**Hand-over after the visit to the outdoor and angling chain**

They want a folding multi-tool built round needle-nose pliers, for campers and anglers who carry one tool on the belt. Volume is 30,000 a year.

Functions: pliers, wire cutter, plain knife, serrated knife, wood saw, scissors, cord cutter, can opener, bottle opener, awl with an eye, two flat drivers and a cross driver.

What they asked for:
- Folded, it goes into their stock nylon pouch, which is 120 x 45 x 22 mm inside. Mass at most 280 g.
- The plier tips open at least 25 mm.
- It cuts 2 mm soft steel wire and 1 mm hard leader wire. Worn cutting edges can be renewed at their service counter.
- A strong hand squeezes with 250 N, about 70 mm along the handle. Nothing may take a permanent set.
- Knife edges of at least 60 mm and a saw row of at least 55 mm, all within reach without unfolding the pliers.
- Every folding tool locks open. With 50 N at the tip, pressing toward shut, a knife, the saw or a flat driver must not fold. The locks let go under a thumb, at 35 N or less.
- Driver tips: 0.5 x 3 mm (ISO 2380), 0.8 x 5 mm, and PH1 (ISO 8764). The bottle opener takes normal crown caps.
- Rain, fish slime and salt spray; users rinse and oil it, at best.

Price: it has to leave us at no more than 20 euros factory cost, without the pouch.

Our shop and its regular suppliers cover turning, milling and grinding, plastics moulding, press work and deep drawing, forging, die and investment casting, powder metal and metal injection moulding, wire and strip forming, cold heading, welding, heat treatment, and plating and other finishes. Standard fasteners are bought.

**Design reasoning**

### What a 250 N squeeze does
The hand pushes 70 mm from the point where a handle joins its jaw. That is 86 mm from the jaw rivet, measured along the handle. The tips, 46.8 mm out, then press with 250 x 86 / 46.8 = 460 N. Soft 2 mm wire needs about 3.14 mm² x 300 MPa = 940 N, and hard 1 mm wire about 0.79 x 1300 = 1020 N. So the cutter must sit close to the rivet.

On the locks, 50 N at the tip of an 82 mm blade makes 4.1 N m, and at a 41 mm driver 2.1 N m.

### Folding into a 120 mm pouch
Rigid pliers with this reach would be about 158 mm long, so the handles fold. Each handle is a channel that swings 171.4 degrees outward on its head pivot and closes over the jaws. With 90 mm between head and butt pivots, an 82 mm blade ends short of the butt screw's head, and the folded tool is about 105 mm long.

### Knives outside, small tools inside
All nine folding tools could lie inside the channels. Two blades more per handle would widen the channel from 7.66 to 12.8 mm, and without outer covers the tool would be only 15.2 mm thick. But the knives would then be shut in with the pliers, which the brief forbids.

So the four long tools lie outside the walls, under sheet cheeks, and turn on the head pivots. From the middle outward the stack is 3.83 mm of half channel, 1.21 wall, 0.3 shim, 2.28 blade, 0.3 shim and 1.4 cap. That is 9.32 mm, or 18.6 mm in all.

The five short tools turn on the butt pivots. Cord cutter, flat driver and can opener (1.9 + 2.66 + 1.9 mm) fill one channel with four 0.3 mm washers. Awl and cross driver (2.28 + 4.48 mm) fill the other with three. One frame therefore serves both handles.

### Jaws and renewable cutters
Two identical jaws cross on half-lapped hubs, 7.06 mm thick, so they pass between the walls with a 0.3 mm shim on each side. They open 36 degrees: 2 x 46.8 x sin 18° = 28.9 mm at the tips.

Edges ground into the jaws would be cheaper, but a worn edge would scrap the pliers. Each jaw instead carries a 1.9 mm insert, held by one M2.5 screw and backed by the pocket wall. At the outer end of the edge, 19 mm from the rivet, there is 1130 N; in the hard-wire notch, 11 mm out, 1950 N.

Machining 60,000 jaws a year from bar would eat into the price. They are investment cast in 420 stainless; only lap, pocket, holes and fitting faces are cut or ground. The inserts are metal injection moulded.

### The strap that joins handle to jaw
A strap bridges the channel beside the head pivot, and its front edge butts on a step of the jaw's tang. The squeeze puts 250 x 70 / 7.6 = 2.3 kN on it. This is the hardest-worked place in the tool, so the strap flares into both walls on 3.2 mm radii. At 5.1 mm wide its roots would still yield slightly above about 220 N, and 250 N would leave some 0.002 mm at the hand. So it is 6.1 mm wide. Shear in the roots falls with the width and bending with its square, so they bear at least 220 x 6.1 / 5.1 = 263 N.

The added millimetre lies in front, since behind the strap it would take length from the lock leaf. The tang's step gives way by as much and keeps 3 mm at full thickness. Even as a free block it would see 2300 x 2.7 / (7.06 x 3² / 6) = 590 MPa, which hardened 420 bears. Folded, the same strap meets two ears of the tang. Between the ears runs a spring finger, which drops on a flat of the tang at each end of the swing.

### Two kinds of lock
A back lock for each long tool needs a lever, a pin and a spring, twelve pieces in all. A leaf cut in the wall needs none, and the price decides for it. The leaf is 38 mm long. Bent 2.4 mm from slack at worst, it sees 1.5 x 1.21 x 2.4 / 38.1² = 0.30% strain. It wedges on an 8 degree ramp on the blade's heel. A dimple on the same leaf holds the blade shut.

For the short tools, five separate locks lose to one rocking lever per handle. The lever's tooth drops into a notch in whichever tang is open. The tooth is 0.15 mm thinner than the notch, so it still goes home in a notch blanked 0.1 mm narrow. One strip spring per handle presses the lever with its rear finger and the jaw's tang with its front one.

### Steel, process and shape
The price rules out a special knife steel. Jaws, blades, frames, cheeks, levers and pivots are all 420, hardened to suit each job, with knife edges near 55 HRC.

- **Frames** come from a progressive die in 1.21 mm sheet. This asks for bend radii of 1.5 times the thickness and slits wider than the sheet. 
- **Cheeks** are drawn from 0.91 mm sheet with 1.8 mm inner radii and laser welded to the wall edges, where lugs place them.
- **Blades and flat short tools** are blanked, hardened and ground, so each bevel must be within reach of a wheel.
- **Lock levers and the cross driver** are metal injection moulded, since neither is a flat shape.
- **Springs and keyed washers** are stamped from hard 301 strip.
- **Rivets, pins and butt screws** are headed in 304. Pivots and caps are turned.

Bought parts are the insert screws and the 5 x 10 x 0.3 mm bronze shims.

Both pivots are flatted tubes, keyed in the walls, and the washers between the short tools are keyed to the butt pivot, so one tool does not drag the next. The head and butt pivots are 0.24 and 0.28 mm shorter than their stacks, so caps and butt screws set the friction.

### Putting it together
1. Cross the jaws, set the rivet, fit the inserts. Rivet the scissors and add their spring.
2. Weld the cheeks to each frame, cut the pivot holes in line, harden and blacken.
3. Rivet in the strip spring. Feed in short tools and washers, then butt pivot and screws, then lever and pin.
4. Lay on shims and slide the long tools under the cheeks.
5. Push each handle over its tang with two shims. Fit head pivot, outer shims and caps, with thread lock.

### Check against the brief
- **Pouch:** met, 104.8 x 38.9 x 18.6 mm in 120 x 45 x 22 mm.
- **Mass:** met, about 251 g of 280 g.
- **Tip opening:** met, 28.9 mm against 25 mm.
- **Wire:** the force suffices by the sums above; to be tested.
- **Renewable edges:** met, one screw each.
- **250 N without set:** not shown yet. By estimate the strap's roots, the weakest place, yield above about 263 N, a margin of only 5%. Before release they must be worked out for the thinnest sheet and lowest hardness, and the strap widened if they fall short. At the full 250 N the front root of a 5.1 mm strap would last roughly 20,000 squeezes. The 6.1 mm strap should last longer; how long is to be tested.
- **Edges and saw:** met. The plain edge is 69 mm and the serrated one about 66 (least 60), the saw row 62 (least 55), all reached with the pliers folded.
- **Locks:** all nine folding tools lock open; holding 50 N is to be tested. A leaf should buckle at 6 N m or more against 4.1, and the lever's pin yield near 6 against 2.1.
- **Release:** to be tested; estimates are 28 N for a leaf and 13 N for a lever.
- **Driver tips and bottle opener:** the flat tips are drawn at 0.5 x 3 and 0.8 x 5 mm, the cross tip to PH1; fit in screws and on crown caps is to be tested. The cross tip should take a set from about 1.6 N m in an M3 head. ISO 8764-1 tests PH1 at 3.5 N m, so the tip must be worked out in the standard's test recess, and made of a stronger steel if it yields there.
- **Weather:** to be tested. All steel is stainless, most of it passivated or blackened, but there are no seals and it needs oil, which it may not get. Hardened 420 pits in salt, so steel or finish must change if unoiled tools fail.
- **Cost:** not costed, so 20 euros isn't shown; pieces and assembly must be priced before release. Like jaws, one frame for both handles, leaves cut from the walls, one strip spring for two jobs and a single blade steel serve it.

Other weak spots are still open: a locked short tool rocks about 2.3 degrees, which asks for closer notches and tooth, or the buyer's consent; the lever pin sits closer to the edges of lever and walls than is usual, and their strength must be worked out; and the scissor spring has no guide against buckling, and needs one unless a sum clears it.

design.py (build123d, millimetres) builds the pieces and their assembly, and ends with product, the parts list, where each made piece names the folder of its shop programs. Its other words: bodies: what moves as one, the first standing still; joins: how the copies of a body hold; joints: a tree, each at 0 in the pose drawn; stops: copies that meet at the end of a range; followers: pushed along until they touch; springs: their two ends; order: each copy with the way it comes from, and how far; show: about six seconds of the product at work; bends: pressed aside as the other moves; limbs: a latch, tab or flap that bends as part of its piece; yearly: how many are made in a year; spec: the ratings, loads, sizes and flows of such a product. Part 1 of 2:

FILE: design.py
"""Folding multi-tool pliers: two jaws, two handles, four long and five short locking tools."""
from math import cos, radians, tan

from build123d import *


# Outlines are lists of corners (x, y) or (x, y, radius). In a handle, x runs from the head pivot to
# the butt, y toward the open side of the channel, and z across the stack from its middle.

# Stock, and the stack across a handle
FRAME_T, CHEEK_T, BLADE_T, OPENER_T, DRIVER_T = 1.21, 0.91, 2.28, 1.9, 2.66
SCISSOR_T, THUMB_T, SPRING_T = 1.52, 0.91, 0.76  # scissor blade and spring together fill a blade's place
SHIM_D, SHIM_T, WASHER_D = 10, 0.3, 9  # shims to DIN 988 on the head pivots, keyed washers as thick on the butt pivots
CHANNEL = 2 * OPENER_T + DRIVER_T + 4 * SHIM_T
JAW_T = CHANNEL - 2 * SHIM_T
CROSS_T = CHANNEL - BLADE_T - 3 * SHIM_T
WALL_IN = CHANNEL / 2
WALL_OUT = WALL_IN + FRAME_T
BLADE_Z = WALL_OUT + SHIM_T
BLADE_TOP = BLADE_Z + BLADE_T
CAP_Z, CAP_H = BLADE_TOP + SHIM_T, 1.4
CHEEK_TOP = CAP_Z + CAP_H
RUN_OUT = 0.5  # a bevel runs on so far past the ends of its edge

# Pivots and fasteners
BUTT = (90, 0)
BORE, FIT, THREAD, TAP_DRILL, THREAD_L = 5, 0.03, 3, 2.5, 4.6  # M3, set with thread lock
PIVOT_D, KEY_FLAT = BORE - FIT, 2.2  # a flat along each pivot keys it in the walls
WASHER_HOLE = 5.1, 2.25
PITCH, INSERT_PITCH = 0.5, 0.45
HEAD_PIVOT_L, BUTT_PIVOT_L, PIVOT_CHAMFER = 15.6, 9.8, 0.15  # shorter than their stacks, so that the screws set the friction
MOUTH_D, MOUTH_L, CAP_L, TIP_CHAMFER = 3.4, 1, 5, 0.3
CAP_D, CAP_CONE = 13, (2, 0.4)
SCREW_D, SCREW_H, SCREW_CHAMFER = 6.7, 4, 0.5
T10, T8, CAP_SOCKET, SCREW_SOCKET = 2.8, 2.4, 1, 1.6  # ISO 10664 sockets: across the lobes, depths
RIVET_PLAY, SHOULDER_PLAY = 0.1, 0.06
JAW_RIVET, LEVER_PIN, SPRING_RIVET, SCISSOR_RIVET = (6, 7.4), (1.6, 2.6), (1.6, 2.4), (2.3, 3.3)  # hole and countersink in which each tail is set
PIN_BORE, PIN_HEAD, PIN_CROWN = 2, 2.4, 0.2  # the pin's shoulder is riveted to one wall and its head floats in the other's countersink, which leaves the walls to the butt screws
SPRING_HEAD, SCISSOR_HEAD, SCISSOR_PLAY = (2.7, 0.6), (3, 4.2), 0.02  # the scissor lever turns on a shoulder that is so much longer than it

# Jaw: x from the rivet to the tip; its own half of the hub is at +z
JAW_OVER = 1.5  # degrees on to the opening stop
JAW_OPEN, TANG, SPLAY = 18, (-14.6, -9.15), 8.6  # each jaw from shut; head pivot; each handle with the jaws shut
FOLD, ON_TANG = 180 - SPLAY, Location(TANG, 180 + SPLAY)
JAW_L, TIP_T, TAPER_FROM, REBATE_DEPTH = 46.8, 2.8, 21, 0.6
FINE_FROM, FINE_PITCH, FINE_TEETH = 33.3, 1.3, 9
GRIP = [(19.9, 1.7), (21.5, 2.9), (22.8, 2.6), (24, 3.3), (25.2, 2.8), (26.3, 3.3), (27.4, 2.5), (28.5, 2.8), (29.6, 1.7), (30.8, 2), (31.4, 0.9), (32.4, 0.8),
        *[(FINE_FROM + FINE_PITCH * i / 2, 0.45 if i % 2 else 0.1) for i in range(2 * FINE_TEETH)], (45.2, 0), (JAW_L, 0)]
JAW = [*GRIP, (JAW_L, 1.3, 0.4), (42, 3.2, 15), (7.7, 13.1, 0.5), (0.8, 12.2, 15), (-8.6, 6.3, 9), (-9.3, -0.4), (-12, -0.8), (-12, -9), (-6.8, -12.4),
       (3.6, -10, 8), (8.3, -5, 9), (9.1, 0), (10.6, 2.6, 1.1), (12, 1.6, 1)]
# The tang, in the handle's frame: a step stops the strap when open, and two ears when folded. The spring's front finger passes
# between the ears, rides on the cam, and drops on a flat at each end, which holds the handle against that stop
TANG_CAM = [(-6.6, -7.8), (-2.7, -8.1, 0.2), (-2.6, -4.95, 0.5), (3.84, -3.66, 0.4), (8.92, 1.77, 5.15), (2.14, 4.85, 0.4), (-3.9, 3.85, 3), (-7.5, 4.3)]
TANG_EAR, EAR_GAP = [(-3.03, 3.8), (-2.22, 8.22, 0.2), (-4.2, 7.1, 2), (-7.6, 4.1), (-5, 3)], 4.4
LAP_TANG = [(-3.5, -14), (-5.2, -12.1), (-9.5, -6.3, 12), (-10.2, 1), (-10.2, 15)]  # room for the other jaw's neck
POCKET = [(1.1, 15), (8.1, 7.4), (18, 7.4, 2.8), (18.3, 2.6, 1.2), (21, 1.2), (21, -14)]  # its shoulder is the opening stop
REBATE, REBATE_SLOPE = [(3.9, 18), (9.8, 9.5, 1.8), (15, 9.4, 5), (TAPER_FROM, 8), (48, 0.2), (48, 18)], 30  # the step along the back

# Cutter insert
INSERT_T, INSERT_SCREW_AT, INSERT_SCREW, INSERT_HOLE = 1.9, (12.8, 4.5), (2.5, 5), 2.9  # M2.5 x 5; the hole lets the insert seat on the pocket's wall
BUTTON_HEAD, BUTTON_SOCKET = [(2.35, 0), (2.35, 0.3), (2, 0.85), (1.4, 1.3)], 0.9
INSERT = [(9.7, -0.3), (19.2, -0.3, 0.3), (19.9, 1.7, 0.3), (18.25, 2.55, 1.25), (17.95, 7.35, 2.75), (8.7, 7.35, 0.3), (9.9, 3.5, 12)]
HARD_WIRE_AT, HARD_WIRE_R = (11, -1.5), 1.5
INSERT_EDGE = [(8, -0.3), (21, -0.3)]
INSERT_BEVELS = [(INSERT_EDGE, -0.7, -26), (INSERT_EDGE, -0.1, -60)]  # edge, height, angle; a negative angle is on the underside

# Handle frame
BEND_R, FLOOR_Y, FLOOR_TILT = 1.85, -8.25, -1.8
FLOOR = Pos(0, FLOOR_Y) * Rot(0, 0, FLOOR_TILT)  # the outer face of the channel's floor
BEND_TOP = BEND_R + FRAME_T
STRAP, FLOOR_SPAN, FLOOR_RUN_OUT = (-2.7, 3.4), (43, 56.3), 3.2  # the strap bridges the channel
ROOT_R, STRAP_BEND = 3.2, (STRAP[0] - 1, STRAP[1])  # the strap carries the whole squeeze, and flares into the walls at both edges
STRAP_RELIEF = [(STRAP[0], -1), (STRAP[0], BEND_TOP, ROOT_R), (-4.7, 4.8, 1), (-6.4, 2), (-6.4, -1)]  # over the floor; it lies under the caps
STRAP_TONGUE, FLOOR_TONGUE = 12.5, 32.5  # their ends: the spring lies on the first and is riveted to the second
LIP_L, LIP_W, LIP_ANGLE = 1.9, 3.4, 18
BACK_Y, BACK_TILT = 8.4, -0.3  # the outer face of the trough bottoms
PIN_AT = (78.3, -6.6)
SPRING_RIVET_X = 35.5


def back(x, inset=CHEEK_T):
    return x, BACK_Y + x * tan(radians(BACK_TILT)) - inset


def bend_line(x):
    return x, FLOOR_Y + x * tan(radians(FLOOR_TILT)) + BEND_TOP / cos(radians(FLOOR_TILT))


SLIT, LEAF_TIP, LEAF_ROOT, LEAF_TOP, LEAF_FOOT = 1.5, 4.91, FLOOR_SPAN[0], -3, -6.4  # lock leaf; it goes 1.1 to 1.5 behind the heel of an open blade
LEAF_SET, LEAF_FREE, LEAF_LIFT = 0.32, 3, 0.6  # degrees: outward on a shut blade, on to where it is slack, and back while the dimple rides
DIMPLE_AT, DIMPLE_D, DIMPLE_H = (6.7, -4.7), 1.6, 0.45  # on the leaf; it catches a blade shut
LUGS, LUG_L = [(16, 0.02), (80, 0.2)], 4  # x and play: they stand in notches of the cheek's flange and place its stop
LEAF = [(LEAF_TIP, LEAF_TOP, 0.3), (LEAF_TIP, -6.2, 0.5), (11, -7, 3), (17.5, -7, 1), (18.5, -9.7, 1.5), (21.2, -10.4, 4), (23.8, -9.7, 1.5), (24.8, -7, 1),
        (32, LEAF_FOOT), (LEAF_ROOT, LEAF_FOOT), (LEAF_ROOT, LEAF_TOP)]
WALL = [back(-4), (-6.9, 5.8, 3), (-7.5, 1, 12), (*bend_line(-5.6), 3), bend_line(STRAP[1]), (STRAP[1], LEAF_TOP + SLIT, ROOT_R),
        (LEAF_ROOT, LEAF_TOP + SLIT, 0.6), bend_line(LEAF_ROOT), bend_line(FLOOR_SPAN[1] + FLOOR_RUN_OUT),
        (FLOOR_SPAN[1] + FLOOR_RUN_OUT, -6.1, 0.4), (69, -6.85, 6),  # this edge stops the lock lever's pad
        (75, -8.8, 6), (96.1, -8.2, 5), (97.8, -1.5, 8), (*back(93.8), 6),
        *[c for x, _ in LUGS[::-1] for c in (back(x + LUG_L), (*back(x + LUG_L, 0), 0.2), (*back(x, 0), 0.2), back(x))]]

# Cheek
DRAW_R, EMBOSS, EMBOSS_SLOPE, FLANGE_TOP, STOP_X, CHEEK_FROM, RELIEF_X = 1.8, 0.35, 45, 6.7, 3.4, 14.3, 90
STOP_LUG = [(3, FLANGE_TOP), (0, 7.3), (-5, 7.3)]  # x, z: the end of the flange stops an open blade
CHEEK_SHELL = [back(-10, 0), (-10, -22), (96.4, -8.1, 5), (98, -1.5, 9), (*back(93.7, 0), 6.5)]
FLANGE_FROM, FLANGE_FOOT = -STOP_X, WALL_IN + 0.2  # the flange lies on the edge of the wall
CHEEK_TRIM = [(FLANGE_FROM, 10), (FLANGE_FROM, 6.5), (CHEEK_FROM, 6.5), (15.1, 5, 1.5), (35.3, -7.1, 5), (60, -5.9), (84.5, -4.9, 5), (91.5, -11.3), (100, -11.3), (100, 10),
              (91.2, 10), (90.6, 7.5, 0.5), (91.7, 6.5, 0.4), (90, 5.8, 0.8), (89.2, 8)]
PANEL = [(23, 4.9, 0.7), (36.3, -3.5, 3), (81.6, 0.3, 1.5), (84.5, 4.7, 1)]
BAND = [(20, -6.9), (20, -15), (97.2, -15), (82.2, -0.9, 4)]
WINDOWS = [[(58.6, 4.6, 1), (55.4, -1.7, 1), (68.2, -0.6, 1), (65.4, 4.6, 1)], [(69, 4.5, 0.9), (71, -0.4, 1), (81.5, 0.5, 1.5), (84.1, 4.5, 0.9)]]
CHEEK_HOLE = 7.2  # clears the head of the butt screw

# Long tools, drawn shut; the heel meets the lock leaf, the shoulder and the kick meet the trough bottom
HEEL, PLUNGE, RAMP = -5.1, 10.2, 8
HEEL_EDGE = [(HEEL, 5.5), (HEEL, 3.2)]  # ground to a self-locking ramp, up which the leaf wedges
UPPER_RAMP, LOWER_RAMP = (HEEL_EDGE, BLADE_T, RAMP - 90), (HEEL_EDGE, 0, 90 - RAMP)
LONG_TANG = [(*back(9.2), 0.5), back(7), (-1.5, 7, 9), (HEEL, 5.1, 0.3), (HEEL, 2.7, 0.3), (-6.35, 2.5, 0.3), (-6.35, -6.35, 6.3), (STOP_X, -6.1, 0.6), (STOP_X, -9, 0.4)]
CATCH_AT, CATCH_D, CATCH_DEPTH = (6.64, -4.78), 2.5, 0.2  # a blind hole in the inner face; the dimple bears on its rim and draws the blade shut
CHOIL = [(11.4, 5, 0.6), (9.8, 5, 0.6)]
THUMB_SLOT = [(10.8, -5, 1), (10.8, -6.4, 0.8), (24.5, -6.6, 5), (34, -4.7, 0.6), (29, -3.2, 2), (14.8, -2.8, 3)]
SPINE = [(27, -9.6, 40), (52, -6.9, 100)]
SAW_FROM, SAW_PITCH, SAW_TEETH, SAW_TIPS, SAW_FALL, GULLET, GULLET_ANGLE, REAR_ROW = 16.3, 3.9, 17, 6.3, 0.05, 3.2, 40, 1.4
SAW_ROW = [(SAW_FROM + SAW_PITCH * i, SAW_TIPS - SAW_FALL * SAW_PITCH * i) for i in range(SAW_TEETH)]
GULLETS = [(x + SAW_PITCH * step, y - GULLET) for x, y in SAW_ROW for step in (-0.3, 0.3)]  # ground into a plain edge
SAW = [*LONG_TANG, *SPINE, (80.2, -6.3, 0.6), (82.3, -2.5, 1), (80.2, 3, 0.5), (SAW_FROM, SAW_TIPS - 0.1), (14.5, 7, 1), (11.8, 7, 0.3), *CHOIL]
SAW_BEVELS = [([(PLUNGE, -10), (84, -10)], 1.05, 4),  # thin at the spine; the two rows of teeth are pointed from opposite faces
              *[([(x + 0.6, y), (x - 0.6, y)], 1.8, -40) for x, y in SAW_ROW],
              *[([(x + SAW_PITCH / 2 + step, y - REAR_ROW) for step in (0.2, -0.2)], 0.15, 50) for x, y in SAW_ROW]]
SERRATION_FROM, SERRATION_PITCH, SERRATION_GROUPS, SERRATION_TIPS, SERRATION_FALL = 14, 9.4, 7, 5.6, 0.062
SCALLOPS = [[(x := SERRATION_FROM + SERRATION_PITCH * i + start + width * step, SERRATION_TIPS - SERRATION_FALL * (x - SERRATION_FROM) - depth * drop)
             for step, drop in ((1, 0), (0.8, 0.7), (0.6, 1), (0.4, 1), (0.2, 0.7), (0, 0))]
            for i in range(SERRATION_GROUPS) for start, width, depth in ((0, 2.1, 1.7), (2.1, 2.1, 1.7), (4.2, 5.2, 2.1))]  # ground through a plain edge
SERRATED = [*LONG_TANG, *SPINE, (74, -5.3, 10), (81, 0.2), (79.8, 1.3), (SERRATION_FROM, SERRATION_TIPS - 0.2), (13, 5.8), (11.6, 5.9, 0.3), *CHOIL]
KNIFE_EDGE = [(82, 1.7), (12, 6), (PLUNGE, 6)]
KNIFE_FLATS = [(KNIFE_EDGE, BLADE_T / 2 + side * 0.08, side * 4) for side in (1, -1)]
SERRATED_BEVELS = [*KNIFE_FLATS, *[(scallop, 0.88, 30) for scallop in SCALLOPS]]
SHEEPSFOOT = [*LONG_TANG, *SPINE, (75, -5.3, 10), (81, 1.5), (11.7, 5.8), *CHOIL]
SHEEPSFOOT_BEVELS = [*KNIFE_FLATS, *[([(81, 1.5), (11.7, 5.8)], BLADE_T / 2 + side * 0.01, side * 18) for side in (1, -1)]]

# Scissors
SCISSOR_AT, SCISSOR_OPEN, PEG_D, PEG_HOLE, PEG_H, SPRING_PEG, STOP_PEG = (56, -3), 20, 2, 2.1, 0.7, (10.5, 0), (50.1, -4.05)
SCISSOR_BLADE = [*LONG_TANG, (13, -9, 2), (19, 3.2, 4), (37.5, 3.2, 5), (47.5, -7.2, 5), (64, -7, 30), (80, -4, 0.5), (80, -2.5), (60.5, -2.5, 1), (59, 2.5, 4), (46, 6.3, 20), (11, 6.3, 1)]
SCISSOR_BEVELS = [([(82, -2.5), (61.5, -2.5)], SCISSOR_T - 0.1, -35)]
THUMB_PAD, THUMB_L, THUMB_W, THUMB_R = Location((-27.5, 3.5), -14.5), 8, 4.1, 1.4  # folded from the lever's tail, toward the frame
THUMB_ROOT = [tuple((THUMB_PAD * Pos(x, THUMB_R + THUMB_T)).position)[:2] for x in (0, THUMB_L + 1.2)]
SCISSOR_LEVER = [(24, -0.5), (24, 0.9, 0.5), (7, 4.3, 25), (-9, 4.2, 10), (-19, 6.2, 10), (-26.6, 7.1, 0.6), THUMB_ROOT[0], (*THUMB_ROOT[1], 0.5), (-18.2, 1.5, 1), (-8, -3.5, 3),
                 (3.5, -3.5, 2.5), (4.5, -0.5, 0.8)]
SCISSOR_SLOT, SLOT_W = [(-5.93, 0.75), (-5.93, -0.75)], 2.6  # its ends meet the stop peg
SCISSOR_SET, SET_AT = 0.8, 5.5  # degrees and x: the lever's blade is bent to press on the other, and drawn flat as it sits
LEVER_BEVELS = [([(5.5, -0.5), (26, -0.5)], 0.1, 35)]
SPRING_HOLE, SPRING_TIP = (SPRING_PEG[0], (PEG_HOLE - PEG_D) / 2), (48.7, -1.8)  # the hole bears on its peg; the tip is drawn into the lever by its preload
SCISSOR_SPRING = [(-6, -6, 5.9), (7, -6, 5), (13.4, -1.7, 2), (13.4, 2.7, 1.5), (6.3, 2.7, 0.6), (6.3, 3.95, 0.6), (43, 3.85, 5), (48.5, -2.5, 0.5), (49.35, -1.75, 0.5), (43.6, 5, 6.1),
                  (7, 6.25, 30), (-6, 6.25, 5.9)]

# Short tools, drawn open. The lever's tooth drops into the notch, clear of its floor: the hooked wall pulls in line with the
# lever's pin, and the other leans more and takes up the play. On a shut tool it bears on the detent ramp. Tangs
CAM_R, TOOTH_Y, NOTCH_Y, TOOTH = 6.5, -5.2, -4.8, [(-2.4, 3), (-0.45, 10)]  # each flank: x at the tooth's tip, and its lean


def flank(side, y, shift=0):
    x, lean = TOOTH[side]
    return shift + x + (TOOTH_Y - y) * tan(radians(lean)), y


DETENT = [(4, 4.7, 10), (0.95, 4.7, 0.5), (-3.46, 7.3, 4.6), (-CAM_R, 1.62, CAM_R - 0.1)]
SHORT_TANG = [(12, 4), (9.5, 4, 3), *DETENT, (-CAM_R, -4.45, CAM_R - 0.02), flank(0, -6.07), (*flank(0, NOTCH_Y), 0.2), (*flank(1, NOTCH_Y), 0.2), (*flank(1, -7.3), 0.2)]
CORD_CUTTER = [*SHORT_TANG[1:], (17.1, -7.2, 0.6), (15.6, -4.7, 0.8), (17.7, -3.9, 2), (22.3, -5.9, 4), (41.9, -1.2, 2), (41.9, 2, 2.5), (34, 6.5, 6), (29.4, 6.4, 0.5),
               (33.4, 2.8, 2), (33.2, -0.1, 1.5), (21, 1.3, 50), (14, 2.9, 15), (10.7, 4, 1)]
CORD_BEVELS = [([(29.1, 6.75), (33.05, 3.2), (33.4, 2.3), (33.3, 0.85), (32.5, -0.05), (31, 0.1)], 0, 35)]  # along the barb and round the throat
DRIVER_TIP, DRIVER_BEVEL = 41, 8
FLAT_DRIVER = [*SHORT_TANG, (14, -7.8, 0.5), (12.4, -5.5, 0.7), (14.6, -4.6, 2), (20.2, -7.2, 6), (DRIVER_TIP, -3.3, 0.3), (DRIVER_TIP, 1.7, 0.3), (30.8, 3.7, 1.3), (28.5, -1.7, 4),
               (13.5, -1.9, 2.8), (13.5, 3.6, 3), (18.9, 5.4, 0.3), (16, 6.6, 2), (13.6, 5.2, 2)]  # 5 wide, for the 0.8 slots of ISO 2380 tips
DRIVER_BEVELS = [([(DRIVER_TIP, -5), (DRIVER_TIP, 5)], DRIVER_T / 2 + side * 0.4, side * DRIVER_BEVEL) for side in (1, -1)]
OPENER_TIP = 40
CAN_OPENER = [*SHORT_TANG, (12.9, -7.7, 0.6), (12.2, -5.1, 0.7), (14.2, -4.9, 3), (19, -7.1, 4), (OPENER_TIP, -3, 0.3), (OPENER_TIP, 0, 0.3), (37, 0.3), (33.6, 6, 8), (27.6, 6, 0.6),
              (28.3, -1.2, 1.5), (16.2, -1.7, 2), (16.2, 3.1, 2.2), (21.7, 2.2, 0.5), (19.8, 4.7, 2), (14, 4.6, 3)]  # ISO 2380: 0.5 x 3
OPENER_BEVELS = [([(38, 6.2), (26, 6)], 1.8, -17.5), *[([(OPENER_TIP, -5), (OPENER_TIP, 2)], OPENER_T / 2 + side * 0.25, side * 13) for side in (1, -1)]]
AWL = [*SHORT_TANG, (12.3, -8.2, 0.7), (12.3, -6.7, 0.6), (10.7, -6, 1.3), (10.7, -2.4, 2.3), (32.5, -0.9, 30), (41.8, 4.3)]
EYE_AT, EYE = (27.7, 1.9), (4.8, 2.8, 1.2)
AWL_BEVELS = [([(42, -3), (42, 6)], BLADE_T / 2 + side * 0.2, side * 5.1) for side in (1, -1)]
CROSS_AXIS, CROSS_TIP, FLUTES_FROM = 2.05, 40.1, 32
CROSS_DRIVER = [*SHORT_TANG, (12.4, -7.5, 0.5), (12.4, -6.4, 0.5), (10.6, -5, 2.5), (10.8, -0.7, 2.6), (FLUTES_FROM, -0.1), (CROSS_TIP, -0.1), (CROSS_TIP, 4.2), (FLUTES_FROM, 4.2)]
CROSS_POINT = [(FLUTES_FROM, 3.1), (34, 1.8), (37.6, 1.8), (CROSS_TIP, 0.55)]  # x, radius: the cone of ISO 8764 PH1
FLUTES = [(FLUTES_FROM, 2.2), (34.2, 0.74), (CROSS_TIP, 0.23)]  # x, half the wings' thickness: the flutes rise at the 7 degrees of PH1
FLUTE = [(0.11, 0.11), (0.35, 0), (3, 0), (3, 3), (0, 3), (0, 0.35)]  # from the corner of two wings: the root of PH1, 0.5 wide at 138 degrees; flanks at 90 for 92

# Lock lever, drawn locked, and its spring
LEVER_W, DRAFT = 7.3, 0.5
TOOTH_PLAY = 0.15  # the tooth is so much thinner than the blanked notches, and goes home in the narrowest of them
PAD_W, PAD_TO = 9.9, 65  # the thumb pad reaches over the edges of both walls
LEVER_LIFT, LEVER_OVER, LEVER_RESERVE = 6.65, 1.6, 1.6  # degrees: riding on a tang, pressed on to its stop, and past locked while all tools are shut

LEVER = [(60, -9.8, 0.4), (*flank(1, -8.6, BUTT[0]), 1), (*flank(1, TOOTH_Y, BUTT[0]), 0.2), (*flank(0, TOOTH_Y, BUTT[0] + TOOTH_PLAY), 0.2),
         (*flank(0, -6.9, BUTT[0] + TOOTH_PLAY), 0.4), (82.5, -6.9, 1), (81.3, -4.2, 1.5), (78.3, -4, 1), (76.1, -5.55, 2), (75.7, -7.75, 1), (60, -8.8, 0.4)]
# One leaf with a finger at each end: the front one presses on the jaw's tang, the rear one on the lever's tail
SPRING_PATH, SPRING_BEND_R = [(-1.3, 1.26), (5.4, 3.23), (11, 0), (38.8, 0), (44.2, 2.9), (64, 2.2)], 3.1  # over the floor

SPRING_PLAN = [(-2, 4), (7.5, 4), (10, 6.8), (47, 6.8), (53.5, 2.3), (65, 2.3)]  # x, width: the rear finger passes between the shut tools
SPRING_FREE = 6, 10  # degrees that the front and the rear finger are bent further than they sit


def outline(corners):
    with BuildSketch() as sketch:
        with BuildLine():
            FilletPolyline([c[:2] for c in corners], radius=[c[2] if len(c) > 2 else 0 for c in corners], close=True)
        make_face()
    face = sketch.face()
    return face if face.normal_at().Z > 0 else -face


def bevel(edge, z, angle):
    """What the wheel takes off: the metal lies left of the edge and rises from z."""
    points, slope = [Vector(*p, z) for p in edge], tan(radians(angle))
    ways = [(b - a).normalized() for a, b in zip(points, points[1:])]
    points[0], points[-1] = points[0] - ways[0] * RUN_OUT, points[-1] + ways[-1] * RUN_OUT
    reach, sections = BLADE_T / abs(slope), []
    for p, a, b in zip(points, [ways[0], *ways], [*ways, ways[-1]]):
        inward = Vector(0, 0, 1).cross(a + b) / (1 + a.dot(b))
        sections.append(Wire.make_polygon([p + inward * n + Vector(0, 0, h * slope) for n, h in ((-0.3, -0.3), (reach, reach), (-0.3, reach))]))
    return Solid.make_loft(sections, ruled=True)


def six_lobes(size):
    return outline([(*tuple(Vector(size * radius, 0).rotate(Axis.Z, 30 * i))[:2], size * corner) for i, (radius, corner) in enumerate([(0.61, 0.09), (0.33, 0.16)] * 6)])


def keyed(size, flat):
    with BuildSketch() as section:
        Circle(size / 2)
        with Locations((0, flat)):
            Rectangle(size, size, align=(Align.CENTER, Align.MIN), mode=Mode.SUBTRACT)
    return section.face()


def countersink(hole, head, at):
    with BuildPart() as cone:
        with Locations(at):
            Cone(hole / 2, head / 2, (head - hole) / 2, align=(Align.CENTER, Align.CENTER, Align.MAX))
    return cone.part


def jaw_body(face_stock=0, lap_stock=0):
    """The jaw without its holes; as cast, it has stock on both faces and on the lap."""
    half, slope = JAW_T / 2, (JAW_T - TIP_T) / 2 / (JAW_L - TAPER_FROM)
    side = [(-25, half), (TAPER_FROM, half), (JAW_L + 1, TIP_T / 2 - slope)]
    proud = [(-25, half + face_stock), (TAPER_FROM - face_stock / slope, half + face_stock), side[2]]
    with BuildPart() as core:
        with BuildSketch(Plane.XZ):
            Polygon(*[(x, z - REBATE_DEPTH) for x, z in side], *[(x, REBATE_DEPTH - z) for x, z in side[::-1]], align=None)
        extrude(amount=20, both=True)
    with BuildPart() as rebate:
        top = Pos(0, 0, half) * outline(REBATE)
        extrude(top, 1)
        extrude(top, half - TIP_T / 2 + REBATE_DEPTH, dir=(0, 0, -1), taper=REBATE_SLOPE)
        mirror(about=Plane.XY)
        add(core.part, mode=Mode.SUBTRACT)
    with BuildPart() as jaw:
        with BuildSketch():
            add(outline(JAW))
            add(ON_TANG * outline(TANG_CAM))
        extrude(amount=JAW_T, both=True)
        for side in (1, -1):
            extrude(Pos(0, 0, side * EAR_GAP / 2) * ON_TANG * outline(TANG_EAR), side * JAW_T)
        with BuildSketch(Plane.XZ):
            Polygon(*proud, *[(x, -z) for x, z in proud[::-1]], align=None)
        extrude(amount=20, both=True, mode=Mode.INTERSECT)
        add(rebate.part, mode=Mode.SUBTRACT)
        extrude(Pos(0, 0, -lap_stock) * outline(LAP_TANG + POCKET), -JAW_T, mode=Mode.SUBTRACT)
    return jaw.part


def make_jaw():
    with BuildPart() as jaw:
        add(jaw_body())
        Hole(JAW_RIVET[0] / 2)
        with Locations(TANG):
            Hole(BORE / 2)
        with Locations(INSERT_SCREW_AT):
            Hole(INSERT_SCREW[0] / 2)
        add(countersink(*JAW_RIVET, Pos(0, 0, JAW_T / 2)), mode=Mode.SUBTRACT)
    return jaw.part


def make_cutter_insert(ground=True):
    with BuildPart() as insert:
        with BuildSketch():
            add(outline(INSERT))
            with Locations(HARD_WIRE_AT):
                Circle(HARD_WIRE_R, mode=Mode.SUBTRACT)
            with Locations(INSERT_SCREW_AT):
                Circle(INSERT_HOLE / 2, mode=Mode.SUBTRACT)
        extrude(amount=-INSERT_T)
        for b in INSERT_BEVELS if ground else ():
            add(bevel(*b), mode=Mode.SUBTRACT)
    return insert.part


def lock_leaf():
    rise = (LEAF_ROOT - LEAF_TIP) * tan(radians(LEAF_SET))
    with BuildPart() as leaf:
        with BuildSketch(Plane.XZ):
            Polygon((LEAF_TIP, WALL_IN + rise), (LEAF_ROOT, WALL_IN), (LEAF_ROOT, WALL_OUT), (LEAF_TIP, WALL_OUT + rise), align=None)
        extrude(amount=12)
        extrude(outline(LEAF), CAP_Z, mode=Mode.INTERSECT)
        for z, mode in ((WALL_OUT, Mode.ADD), (WALL_IN, Mode.SUBTRACT)):
            with Locations(Pos(LEAF_ROOT, 0, z) * Rot(0, LEAF_SET, 0) * Pos(DIMPLE_AT[0] - LEAF_ROOT, DIMPLE_AT[1], DIMPLE_H)):
                Cone(DIMPLE_D / 2 + 2 * DIMPLE_H, DIMPLE_D / 2, 2 * DIMPLE_H, align=(Align.CENTER, Align.CENTER, Align.MAX), mode=mode)
    return leaf.part


def channel_floor():
    """Half of the strap and of the floor, with their tongues and the lip, from the floor's outer face."""
    flat, end = WALL_IN - BEND_R, FLOOR_SPAN[1]
    with BuildPart() as floor:
        for start, stop in (STRAP_BEND, (FLOOR_SPAN[0], end + FLOOR_RUN_OUT)):
            with BuildSketch(Plane.YZ.offset(start)):
                with Locations((BEND_TOP, flat)):
                    Circle(BEND_TOP)
                    Circle(BEND_R, mode=Mode.SUBTRACT)
                    Rectangle(BEND_TOP, BEND_TOP, align=(Align.MAX, Align.MIN), mode=Mode.INTERSECT)
            extrude(amount=stop - start)
        for start, stop in ((STRAP[0], STRAP_TONGUE), (FLOOR_TONGUE, end)):
            with Locations((start, 0, 0)):
                Box(stop - start, FRAME_T, flat, align=Align.MIN)
        for turn in (-15, 15, 45, 60, 75, 90, 100):  # the upper half of the corner runs out on a slant
            with BuildSketch(Plane((end + FLOOR_RUN_OUT * max(turn / 45 - 1, 0), BEND_TOP, flat)).rotated((-turn, 0, 0))):
                with Locations((0, -1)):
                    Rectangle(6, 3, align=(Align.MIN, Align.MAX))
        loft(ruled=True, mode=Mode.SUBTRACT)
        with BuildSketch():
            with BuildLine():
                bend = JernArc((end, FRAME_T / 2), (1, 0), BEND_R + FRAME_T / 2, LIP_ANGLE)
                PolarLine(bend @ 1, LIP_L, LIP_ANGLE)
            trace(line_width=FRAME_T)
        extrude(amount=LIP_W / 2)
    return floor.part


def make_frame():
    under = FLOOR * Pos(SPRING_RIVET_X, 0) * Rot(90, 0, 0)
    with BuildPart() as frame:
        extrude(Pos(0, 0, WALL_IN) * outline(WALL), FRAME_T)
        add([lock_leaf(), FLOOR * channel_floor()])
        extrude(FLOOR * outline(STRAP_RELIEF), CAP_Z, mode=Mode.SUBTRACT)
        mirror(about=Plane.XY)
        for at in ((0, 0), BUTT):
            extrude(Pos(at) * keyed(BORE, KEY_FLAT), CAP_Z, both=True, mode=Mode.SUBTRACT)
        with Locations(PIN_AT):
            Hole(LEVER_PIN[0] / 2)
        with Locations((*PIN_AT, WALL_OUT)):
            CounterSinkHole(PIN_BORE / 2, LEVER_PIN[1] / 2, 2 * FRAME_T, 90)
        add(countersink(*LEVER_PIN, Pos(*PIN_AT, -WALL_OUT) * Rot(180, 0, 0)), mode=Mode.SUBTRACT)
        with Locations(under):
            Hole(SPRING_RIVET[0] / 2)
        add(countersink(*SPRING_RIVET, under), mode=Mode.SUBTRACT)
    return frame.part


def cheek_form(inset):
    """The solid under the cheek's outer face (inset 0) or its inner face."""
    top = CHEEK_TOP - inset
    with BuildPart() as form:
        with BuildSketch():
            add(outline(CHEEK_SHELL))
            if inset:
                offset(amount=-inset)
        extrude(amount=top)
        rim = form.edges().group_by(Axis.Z)[-1].filter_by(lambda e: e.center().X > 0)
        fillet(rim, DRAW_R + CHEEK_T - inset)
        for recess in (PANEL, BAND):
            extrude(Pos(0, 0, top - EMBOSS) * outline(recess), EMBOSS, taper=-EMBOSS_SLOPE, mode=Mode.SUBTRACT)
    return form.part


def make_right_cheek():
    with BuildPart() as cheek:
        add(cheek_form(0))
        add(cheek_form(CHEEK_T), mode=Mode.SUBTRACT)
        with BuildSketch():
            add(outline(CHEEK_TRIM))
            add([outline(w) for w in WINDOWS], mode=Mode.SUBTRACT)
            with Locations(BUTT):
                Circle(CHEEK_HOLE / 2, mode=Mode.SUBTRACT)
        extrude(amount=CHEEK_TOP + 1, mode=Mode.INTERSECT)
        with BuildSketch(Plane.XZ):
            Polygon((-5, FLANGE_FOOT), (RELIEF_X, FLANGE_FOOT), (RELIEF_X, WALL_OUT), (100, WALL_OUT), (100, 10), (CHEEK_FROM, 10), (CHEEK_FROM, FLANGE_TOP), *STOP_LUG, align=None)
        extrude(amount=12, both=True, mode=Mode.INTERSECT)
        Box(100, 12, WALL_OUT, align=(Align.MIN, Align.MAX, Align.MIN), mode=Mode.SUBTRACT)
        for x, play in LUGS:
            with Locations((x - play, 0)):
                Box(LUG_L + 2 * play, 12, WALL_OUT, align=Align.MIN, mode=Mode.SUBTRACT)
    return cheek.part


def make_left_cheek():
    return make_right_cheek().mirror(Plane.XY)


def flat_tool(corners, thickness, bevels=(), windows=()):
    with BuildPart() as tool:
        with BuildSketch():
            add(outline(corners))
            Circle(BORE / 2, mode=Mode.SUBTRACT)
            for window in windows:
                add(window, mode=Mode.SUBTRACT)
        extrude(amount=thickness)
        for b in bevels:
            add(bevel(*b), mode=Mode.SUBTRACT)
    return tool.part


def long_tool(corners, thickness, upper, bevels, windows=()):
    """An upper tool lies on the frame with its underside, a lower one with its top."""
    r = CATCH_D / 2
    with BuildPart() as tool:
        add(flat_tool(corners, thickness, [UPPER_RAMP if upper else LOWER_RAMP, *bevels], windows))
        with Locations(Pos(CATCH_AT) if upper else Pos(*CATCH_AT, thickness) * Rot(180, 0, 0)):
            add(turned([(0, 0), (r, 0), (r, CATCH_DEPTH), (0, CATCH_DEPTH + r / tan(radians(59)))]), mode=Mode.SUBTRACT)
    return tool.part


def make_saw():
    half = 2 * GULLET * tan(radians(GULLET_ANGLE / 2))
    gullet = outline([(0, 0), (half, 2 * GULLET), (-half, 2 * GULLET)])
    return long_tool(SAW, BLADE_T, True, SAW_BEVELS, [outline(THUMB_SLOT), *[Pos(at) * gullet for at in GULLETS]])


def make_serrated_knife():
    return long_tool(SERRATED, BLADE_T, False, SERRATED_BEVELS, [outline(w) for w in (THUMB_SLOT, *SCALLOPS)])


def make_sheepsfoot_knife():
    return long_tool(SHEEPSFOOT, BLADE_T, False, SHEEPSFOOT_BEVELS, [outline(THUMB_SLOT)])


def make_cord_cutter():
    return flat_tool(CORD_CUTTER, OPENER_T, CORD_BEVELS)


def make_flat_driver():
    return flat_tool(FLAT_DRIVER, DRIVER_T, DRIVER_BEVELS)


def make_can_opener():
    return flat_tool(CAN_OPENER, OPENER_T, OPENER_BEVELS)


def eye():
    return Pos(EYE_AT) * RectangleRounded(*EYE).face()


def make_awl():
    return flat_tool(AWL, BLADE_T, AWL_BEVELS, [eye()])


def make_cross_driver():
    with BuildPart() as driver:
        add(flat_tool(CROSS_DRIVER, CROSS_T))
        axis = Plane((0, CROSS_AXIS, CROSS_T / 2))
        with BuildSketch(axis):
            Polygon(*CROSS_POINT, (CROSS_TIP, 4), (FLUTES_FROM, 4), align=None)
        revolve(axis=Axis(axis.origin, (1, 0, 0)), mode=Mode.SUBTRACT)
        for turn in range(0, 360, 90):
            for x, wing in FLUTES:
                with BuildSketch(Plane(axis.origin + (x, 0, 0), z_dir=(1, 0, 0), x_dir=(0, 1, 0)).rotated((turn, 0, 0))):
                    with Locations((wing, wing)):
                        Polygon(*FLUTE, align=None)
            loft(ruled=True, mode=Mode.SUBTRACT)
    return driver.part

def make_scissor_blade():
    with BuildPart() as blade:
        add(long_tool(SCISSOR_BLADE, SCISSOR_T, True, SCISSOR_BEVELS))
        with Locations(SCISSOR_AT):
            Hole(SCISSOR_RIVET[0] / 2)
        add(countersink(*SCISSOR_RIVET, Pos(SCISSOR_AT) * Rot(180, 0, 0)), mode=Mode.SUBTRACT)
        with Locations(SPRING_PEG, STOP_PEG):
            Cylinder(PEG_D / 2, SCISSOR_T + PEG_H, align=(Align.CENTER, Align.CENTER, Align.MIN))
            Cylinder(PEG_D / 2, PEG_H, align=(Align.CENTER, Align.CENTER, Align.MIN), mode=Mode.SUBTRACT)
    return blade.part

def make_scissor_lever():
    with BuildPart() as lever:
        with BuildSketch():
            add(outline(SCISSOR_LEVER))
            Circle(SCISSOR_HEAD[0] / 2, mode=Mode.SUBTRACT)
            a, b = map(Vector, SCISSOR_SLOT)
            SlotCenterPoint((a + b) / 2, b, SLOT_W, mode=Mode.SUBTRACT)
        extrude(amount=THUMB_T)
        with BuildSketch(Plane(THUMB_PAD * Plane.YZ.location)):
            with BuildLine():
                fold = JernArc((THUMB_R + THUMB_T, THUMB_T / 2), (-1, 0), THUMB_R + THUMB_T / 2, 90)
                Line(fold @ 1, (THUMB_T / 2, THUMB_T - THUMB_W))
            trace(line_width=THUMB_T)
        extrude(amount=THUMB_L)
        add(countersink(*SCISSOR_HEAD, Pos(0, 0, THUMB_T)), mode=Mode.SUBTRACT)
        add(bevel(*LEVER_BEVELS[0]), mode=Mode.SUBTRACT)
    return lever.part


def make_scissor_spring():
    return flat_tool(SCISSOR_SPRING, SPRING_T, windows=[Pos(SPRING_HOLE) * Circle(PEG_HOLE / 2)])


def make_lock_lever():
    with BuildPart() as lever:
        extrude(outline(LEVER), PAD_W / 2)
        draft(lever.faces().filter_by(Plane.XY, reverse=True), Plane.XY, DRAFT)
        with Locations((PAD_TO, 0, LEVER_W / 2)):
            Box(30, 30, PAD_W, align=(Align.MIN, Align.CENTER, Align.MIN), mode=Mode.SUBTRACT)
        mirror(about=Plane.XY)
        with Locations(PIN_AT):
            Hole(PIN_BORE / 2)
    return lever.part


def make_lever_spring():
    with BuildPart() as spring:
        with BuildSketch():
            with BuildLine():
                FilletPolyline([(x, y + SPRING_T / 2) for x, y in SPRING_PATH], radius=SPRING_BEND_R + SPRING_T / 2)
            trace(line_width=SPRING_T)
        extrude(amount=WALL_IN, both=True)
        with BuildSketch(Plane.XZ):
            Polygon(*[(x, -w / 2) for x, w in SPRING_PLAN], *[(x, w / 2) for x, w in SPRING_PLAN[::-1]], align=None)
        extrude(amount=5, both=True, mode=Mode.INTERSECT)
        with Locations(Pos(SPRING_RIVET_X, 0) * Rot(90, 0, 0)):
            Hole(SPRING_RIVET[0] / 2)
    return spring.part


def turned(profile):
    with BuildPart() as piece:
        with BuildSketch(Plane.XZ):
            Polygon(*profile, align=None)
        revolve(axis=Axis.Z)
    return piece.part


def shank(hole):
    return (hole - RIVET_PLAY) / 2


def flush_head(r, head, z):
    return [(r, z - head / 2 + r), (head / 2, z), (0, z)]


def crown(r, z, rise):
    return [(r * step, z + rise * (1 - step ** 2)) for step in (1, 0.75, 0.4, 0)]


# Each rivet above its tail, as (radius, z) from the face in which the tail is set
PIN_R, SHOULDER_R = shank(PIN_BORE), (SCISSOR_HEAD[0] - SHOULDER_PLAY) / 2
JAW_RIVET_TOP = flush_head(shank(JAW_RIVET[0]), JAW_RIVET[1], JAW_T)
LEVER_PIN_TOP = [(shank(LEVER_PIN[0]), FRAME_T), (PIN_R, FRAME_T), flush_head(PIN_R, PIN_HEAD, 2 * WALL_OUT)[0], *crown(PIN_HEAD / 2, 2 * WALL_OUT, PIN_CROWN)]
SPRING_RIVET_TOP = [(r, FRAME_T + SPRING_T + z) for r, z in ((shank(SPRING_RIVET[0]), 0), (SPRING_HEAD[0] / 2, 0), (SPRING_HEAD[0] / 2, SPRING_HEAD[1]), (0, SPRING_HEAD[1]))]
SCISSOR_RIVET_TOP = [(shank(SCISSOR_RIVET[0]), SCISSOR_T), (SHOULDER_R, SCISSOR_T), *flush_head(SHOULDER_R, SCISSOR_HEAD[1], SCISSOR_T + THUMB_T + SCISSOR_PLAY)]


def rivet(hole, head, top, rise=0):
    face = crown(head / 2, 0, -rise)[::-1] if rise else [(0, 0), (head / 2, 0)]
    return turned([*face, (shank(hole), head / 2 - shank(hole)), *top])


def make_jaw_rivet():
    return rivet(*JAW_RIVET, JAW_RIVET_TOP)


def make_lever_pin():
    return rivet(*LEVER_PIN, LEVER_PIN_TOP, PIN_CROWN)


def make_spring_rivet():
    return rivet(*SPRING_RIVET, SPRING_RIVET_TOP)


def make_scissor_rivet():
    return rivet(*SCISSOR_RIVET, SCISSOR_RIVET_TOP)


def pivot(length):
    with BuildPart() as tube:
        Cylinder(PIVOT_D / 2, length)
        chamfer(tube.edges().filter_by(GeomType.CIRCLE), PIVOT_CHAMFER)
        with Locations((0, KEY_FLAT - FIT / 2)):
            Box(BORE, BORE, length, align=(Align.CENTER, Align.MIN, Align.CENTER), mode=Mode.SUBTRACT)
        Hole(THREAD / 2)
        with Locations(Plane.XY.offset(length / 2), (-Plane.XY).offset(length / 2)):
            Hole(MOUTH_D / 2, MOUTH_L)
    return tube.part


def make_head_pivot():
    return pivot(HEAD_PIVOT_L)


def make_butt_pivot():
    return pivot(BUTT_PIVOT_L)


def screw(head, shank, length, socket, depth):
    top = head[-1][1]
    with BuildPart() as piece:
        add(turned([(0, -length), (shank / 2 - TIP_CHAMFER, -length), (shank / 2, TIP_CHAMFER - length), (shank / 2, 0), *head, (0, top)]))
        extrude(Pos(0, 0, top) * six_lobes(socket), -depth, mode=Mode.SUBTRACT)
    return piece.part


def make_cap():
    r = CAP_D / 2
    return screw([(r, 0), (r, CAP_H - CAP_CONE[1]), (r - CAP_CONE[0], CAP_H)], THREAD, CAP_L, T10, CAP_SOCKET)


def make_butt_screw():
    r = SCREW_D / 2
    return screw([(r, 0), (r, SCREW_H - SCREW_CHAMFER), (r - SCREW_CHAMFER, SCREW_H)], THREAD, THREAD_L, T10, SCREW_SOCKET)


def make_insert_screw():
    return screw(BUTTON_HEAD, *INSERT_SCREW, T8, BUTTON_SOCKET)


def make_shim():
    with BuildPart() as shim:
        Cylinder(SHIM_D / 2, SHIM_T, align=(Align.CENTER, Align.CENTER, Align.MIN))
        Hole(BORE / 2)
    return shim.part


def make_keyed_washer():
    with BuildPart() as washer:
        with BuildSketch():
            Circle(WASHER_D / 2)
            add(keyed(*WASHER_HOLE), mode=Mode.SUBTRACT)
        extrude(amount=SHIM_T)
    return washer.part


FLIP = Rot(180, 0, 0)
RIVET = Pos(0, 0, CHEEK_TOP)
JAWS = [RIVET * Rot(0, 0, 90 + JAW_OPEN), RIVET * Rot(0, 0, 90 - JAW_OPEN) * FLIP]
HANDLES = RIGHT, LEFT = [jaw * ON_TANG for jaw in JAWS]
SHORT_TOOLS = {  # handle, degrees from fully open, underside in the stack
    "Cord cutter": (LEFT, 113.7, -WALL_IN + SHIM_T),
    "Flat driver": (LEFT, 67.7, -WALL_IN + 2 * SHIM_T + OPENER_T),
    "Can opener": (LEFT, 34.7, WALL_IN - SHIM_T - OPENER_T),
    "Awl": (RIGHT, 17.2, WALL_IN - SHIM_T - BLADE_T),
    "Cross driver": (RIGHT, 64.7, -WALL_IN + SHIM_T)}
SHORT = {name: handle * Pos(*BUTT, z) * Rot(0, 0, angle) for name, (handle, angle, z) in SHORT_TOOLS.items()}
UPPER, LOWER = Pos(0, 0, BLADE_Z), Pos(0, 0, -BLADE_TOP)
SCISSORS = LEFT * UPPER
SHIMS = [h * Pos(0, 0, z) for h in HANDLES for z in (JAW_T / 2, -WALL_IN, WALL_OUT, -BLADE_Z, BLADE_TOP, -CAP_Z)]
WASHERS = [*[h * Pos(*BUTT, z - SHIM_T) for h, _, z in SHORT_TOOLS.values()], *[h * Pos(*BUTT, WALL_IN - SHIM_T) for h in HANDLES]]
LIFTED = Pos(PIN_AT) * Rot(0, 0, -LEVER_LIFT) * Pos(PIN_AT).inverse()

if __name__ == "__main__":
    jaw, insert, insert_screw, frame, right_cheek, left_cheek = make_jaw(), make_cutter_insert(), make_insert_screw(), make_frame(), make_right_cheek(), make_left_cheek()
    lever, lever_pin, lever_spring, spring_rivet = make_lock_lever(), make_lever_pin(), make_lever_spring(), make_spring_rivet()
    head_pivot, butt_pivot, cap, butt_screw, shim, washer = make_head_pivot(), make_butt_pivot(), make_cap(), make_butt_screw(), make_shim(), make_keyed_washer()
    assembly = Compound(children=[
        *[place * jaw for place in JAWS],  # Jaw
        RIVET * Pos(0, 0, JAW_T / 2) * FLIP * make_jaw_rivet(),  # Jaw rivet-1
        *[place * insert for place in JAWS],  # Cutter insert
        *[place * Pos(*INSERT_SCREW_AT, -INSERT_T) * FLIP * insert_screw for place in JAWS],  # Insert screw
        *[h * frame for h in HANDLES],  # Frame
        *[h * right_cheek for h in HANDLES],  # Right cheek
        *[h * left_cheek for h in HANDLES],  # Left cheek
        *[h * LIFTED * lever for h in HANDLES],  # Lock lever
        *[h * Pos(*PIN_AT, -WALL_OUT) * lever_pin for h in HANDLES],  # Lever pin
        *[h * FLOOR * Pos(0, FRAME_T) * lever_spring for h in HANDLES],  # Lever spring
        *[h * FLOOR * Pos(SPRING_RIVET_X, 0) * Rot(-90, 0, 0) * spring_rivet for h in HANDLES],  # Spring rivet
        *[h * head_pivot for h in HANDLES],  # Head pivot
        *[h * side * Pos(0, 0, CAP_Z) * cap for h in HANDLES for side in (Pos(), FLIP)],  # Cap
        *[h * Pos(BUTT) * butt_pivot for h in HANDLES],  # Butt pivot
        *[h * Pos(BUTT) * side * Pos(0, 0, WALL_OUT) * butt_screw for h in HANDLES for side in (Pos(), FLIP)],  # Butt screw
        *[place * shim for place in SHIMS],  # Shim
        *[place * washer for place in WASHERS],  # Keyed washer
        RIGHT * UPPER * make_saw(),  # Saw-1
        RIGHT * LOWER * make_sheepsfoot_knife(),  # Sheepsfoot knife-1
        LEFT * LOWER * make_serrated_knife(),  # Serrated knife-1
        SCISSORS * make_scissor_blade(),  # Scissor blade-1
        SCISSORS * Pos(*SCISSOR_AT, SCISSOR_T) * Rot(0, 0, SCISSOR_OPEN) * make_scissor_lever(),  # Scissor lever-1
        SCISSORS * Pos(0, 0, SCISSOR_T) * make_scissor_spring(),  # Scissor spring-1
        SCISSORS * Pos(SCISSOR_AT) * make_scissor_rivet(),  # Scissor rivet-1
        SHORT["Cord cutter"] * make_cord_cutter(),  # Cord cutter-1
        SHORT["Flat driver"] * make_flat_driver(),  # Flat driver-1
        SHORT["Can opener"] * make_can_opener(),  # Can opener-1
        SHORT["Awl"] * make_awl(),  # Awl-1
        SHORT["Cross driver"] * make_cross_driver(),  # Cross driver-1
    ])


def copies(piece, *numbers):
    return [f"{piece}-{n}" for n in numbers]


def way(place, *direction):
    return (place * Pos(*direction)).position - place.position


def hinge(name, on, place, ends, sense=1, **more):
    return {"name": name, "type": "hinge", "on": on, "moves": name, "at": place.position, "axis": way(place, 0, 0, sense), "range": ends, **more}


def put(names, place, direction, travel=25):
    return {"put": [names] if isinstance(names, str) else names, "from": way(place, *direction), "travel": travel}


def thread(male, d, pitch, start, end):
    return [{"male": male, "d": d, "pitch": pitch, "from": [0, 0, start], "to": [0, 0, end]}]


STEEL, BRIGHT, BLACK = "stainless steel 420", "stainless steel", "blackened steel"
MADE = {
    **{name: (STEEL, BRIGHT) for name in ("Jaw", "Cutter insert", "Saw", "Sheepsfoot knife", "Serrated knife", "Scissor blade", "Scissor lever", *SHORT_TOOLS,
                                          "Head pivot", "Butt pivot", "Cap")},
    **{name: (STEEL, BLACK) for name in ("Frame", "Right cheek", "Left cheek", "Lock lever")},
    "Lever spring": ("stainless spring steel 301", BLACK), **{name: ("stainless spring steel 301", BRIGHT) for name in ("Scissor spring", "Keyed washer")},
    **{name: ("stainless steel 304", BRIGHT) for name in ("Jaw rivet", "Scissor rivet", "Butt screw")},
    **{name: ("stainless steel 304", BLACK) for name in ("Lever pin", "Spring rivet")}}
MORE = {
    **{name: {"set": True} for name in ("Jaw rivet", "Scissor rivet", "Lever pin", "Spring rivet")},
    **{name: {"flexible": True} for name in ("Lever spring", "Scissor spring")},
    "Cap": {"threads": thread(True, THREAD, PITCH, -2 * PITCH, -CAP_L)},
    "Butt screw": {"threads": thread(True, THREAD, PITCH, -PITCH, -THREAD_L)},
    **{name: {"threads": thread(False, THREAD, PITCH, length / 2 - MOUTH_L, MOUTH_L - length / 2)} for name, length in (("Head pivot", HEAD_PIVOT_L), ("Butt pivot", BUTT_PIVOT_L))}}
SIDES = [(1, "right", RIGHT), (2, "left", LEFT)]
STACKS = {1: ["Keyed washer-5", "Cross driver-1", "Keyed washer-4", "Awl-1", "Keyed washer-6"],
          2: ["Keyed washer-1", "Cord cutter-1", "Keyed washer-2", "Flat driver-1", "Keyed washer-3", "Can opener-1", "Keyed washer-7"]}
HEAD_SHIMS = {n: copies("Shim", *range(6 * n - 5, 6 * n + 1)) for n in (1, 2)}  # in pairs: beside the tang, under the long tools, under the caps
LONG_TOOLS = {  # piece, handle, face of the handle
    "saw": ("Saw-1", 1, 1), "sheepsfoot knife": ("Sheepsfoot knife-1", 1, -1), "scissors": ("Scissor blade-1", 2, 1), "serrated knife": ("Serrated knife-1", 2, -1)}
TOOLS_SHUT = {name.lower(): 180 - angle for name, (_, angle, _) in SHORT_TOOLS.items()}
JAWS_SHUT = {"rear jaw": 2 * JAW_OPEN}
FOLDED = {"right handle": FOLD, "left handle": FOLD}
OVER_DIMPLE = 0.35  # a long tool is lifted so far as it slides under its cheek
X, Y, Z, UNDER = (1, 0, 0), (0, 1, 0), (0, 0, 1), (0, 0, -1)

product = {
    "name": "Folding multi-tool pliers",
    "yearly": 30000,
    "pieces": {
        **{name: {"folder": name.lower().replace(" ", "_"), "material": material, "finish": finish, **MORE.get(name, {})} for name, (material, finish) in MADE.items()},
        "Insert screw": {"bought": "six-lobe button head screw M2.5x5, A2, with thread lock", "material": "stainless steel 304", "finish": BRIGHT, "threads": thread(True, INSERT_SCREW[0], INSERT_PITCH, 0, -INSERT_SCREW[1])},
        "Shim": {"bought": "bronze shim ring 5x10x0.3", "material": "phosphor bronze", "finish": "bronze"}},
    "bodies": {  # the shims are free to turn, and are counted with the handles
        "front jaw": ["Jaw-1", "Jaw rivet-1", "Cutter insert-1", "Insert screw-1"],
        "rear jaw": ["Jaw-2", "Cutter insert-2", "Insert screw-2"],
        **{f"{side} handle": [*[f"{p}-{n}" for p in ("Frame", "Right cheek", "Left cheek", "Lever pin", "Lever spring", "Spring rivet", "Head pivot", "Butt pivot")],
                              *copies("Cap", 2 * n - 1, 2 * n), *copies("Butt screw", 2 * n - 1, 2 * n), *HEAD_SHIMS[n], *STACKS[n][::2]] for n, side, _ in SIDES},
        **{f"{side} lever": [f"Lock lever-{n}"] for n, side, _ in SIDES},
        **{name.lower(): [f"{name}-1"] for name in SHORT_TOOLS},
        **{name: [piece] for name, (piece, _, _) in LONG_TOOLS.items()},
        "scissors": ["Scissor blade-1", "Scissor spring-1", "Scissor rivet-1"],
        "scissor lever": ["Scissor lever-1"]},
    "joins": [
        ["Jaw rivet-1", "Jaw-1", "stake"], ["Scissor rivet-1", "Scissor blade-1", "stake"],  # the tails are set in these; the other halves turn under the heads
        *[[f"{piece}-{n}", f"Frame-{n}", how] for n in (1, 2)  # the cheeks are laser welded
          for piece, how in (("Right cheek", "weld"), ("Left cheek", "weld"), ("Lever pin", "stake"), ("Spring rivet", "stake"))],
        *[[f"Spring rivet-{n}", f"Lever spring-{n}", "stake"] for n in (1, 2)]],
    "joints": [  # a fully open tool folds only while its lever or lock leaf is pressed
        hinge("rear jaw", "front jaw", RIVET, [-JAW_OVER, 2 * JAW_OPEN], holds_by="hand"),
        *[hinge(f"{side} handle", jaw, h, [0, FOLD], after=JAWS_SHUT, holds_by=[f"Lever spring-{n}", f"Jaw-{n}"]) for (n, side, h), jaw in zip(SIDES, ("front jaw", "rear jaw"))],
        *[hinge(f"{side} lever", f"{side} handle", h * Pos(PIN_AT), [-LEVER_OVER, LEVER_LIFT + LEVER_RESERVE]) for _, side, h in SIDES],
        *[hinge(name.lower(), f"{side} handle", h * Pos(BUTT), [-angle, 180 - angle], holds_by=[f"Lock lever-{n}", f"{name}-1"])
          for n, side, h in SIDES for name, (handle, angle, _) in SHORT_TOOLS.items() if handle is h],
        *[hinge(name, f"{SIDES[n - 1][1]} handle", HANDLES[n - 1], [0, 180], -1, after={**JAWS_SHUT, **TOOLS_SHUT, **FOLDED}, holds_by=[f"Frame-{n}", piece])
          for name, (piece, n, _) in LONG_TOOLS.items()],
        hinge("scissor lever", "scissors", SCISSORS * Pos(SCISSOR_AT), [0, SCISSOR_OPEN], -1, after={**JAWS_SHUT, **TOOLS_SHUT, **FOLDED, "scissors": 180})],
    "limbs": [{"name": f"{name} lock", "of": f"Frame-{n}", "box": [[LEAF_TIP - 0.05, -11, min(z)], [LEAF_ROOT - 1, LEAF_TOP + 0.3, max(z)]],
               "at": (HANDLES[n - 1] * Pos(LEAF_ROOT - 1, LEAF_TOP, face * WALL_OUT)).position, "axis": way(HANDLES[n - 1], 0, face, 0), "range": [-LEAF_LIFT, LEAF_FREE]} for name, (_, n, face) in LONG_TOOLS.items() for z in [(face * (WALL_IN - 0.1), face * CAP_Z)]],
    "followers": [
        *[{"joint": f"{side} lever", "between": [f"Lock lever-{n}", *STACKS[n][1::2]], "toward": 1} for n, side, _ in SIDES],
        *[{"joint": f"{name} lock", "between": [f"{name} lock", piece], "toward": 1} for name, (piece, _, _) in LONG_TOOLS.items()]],
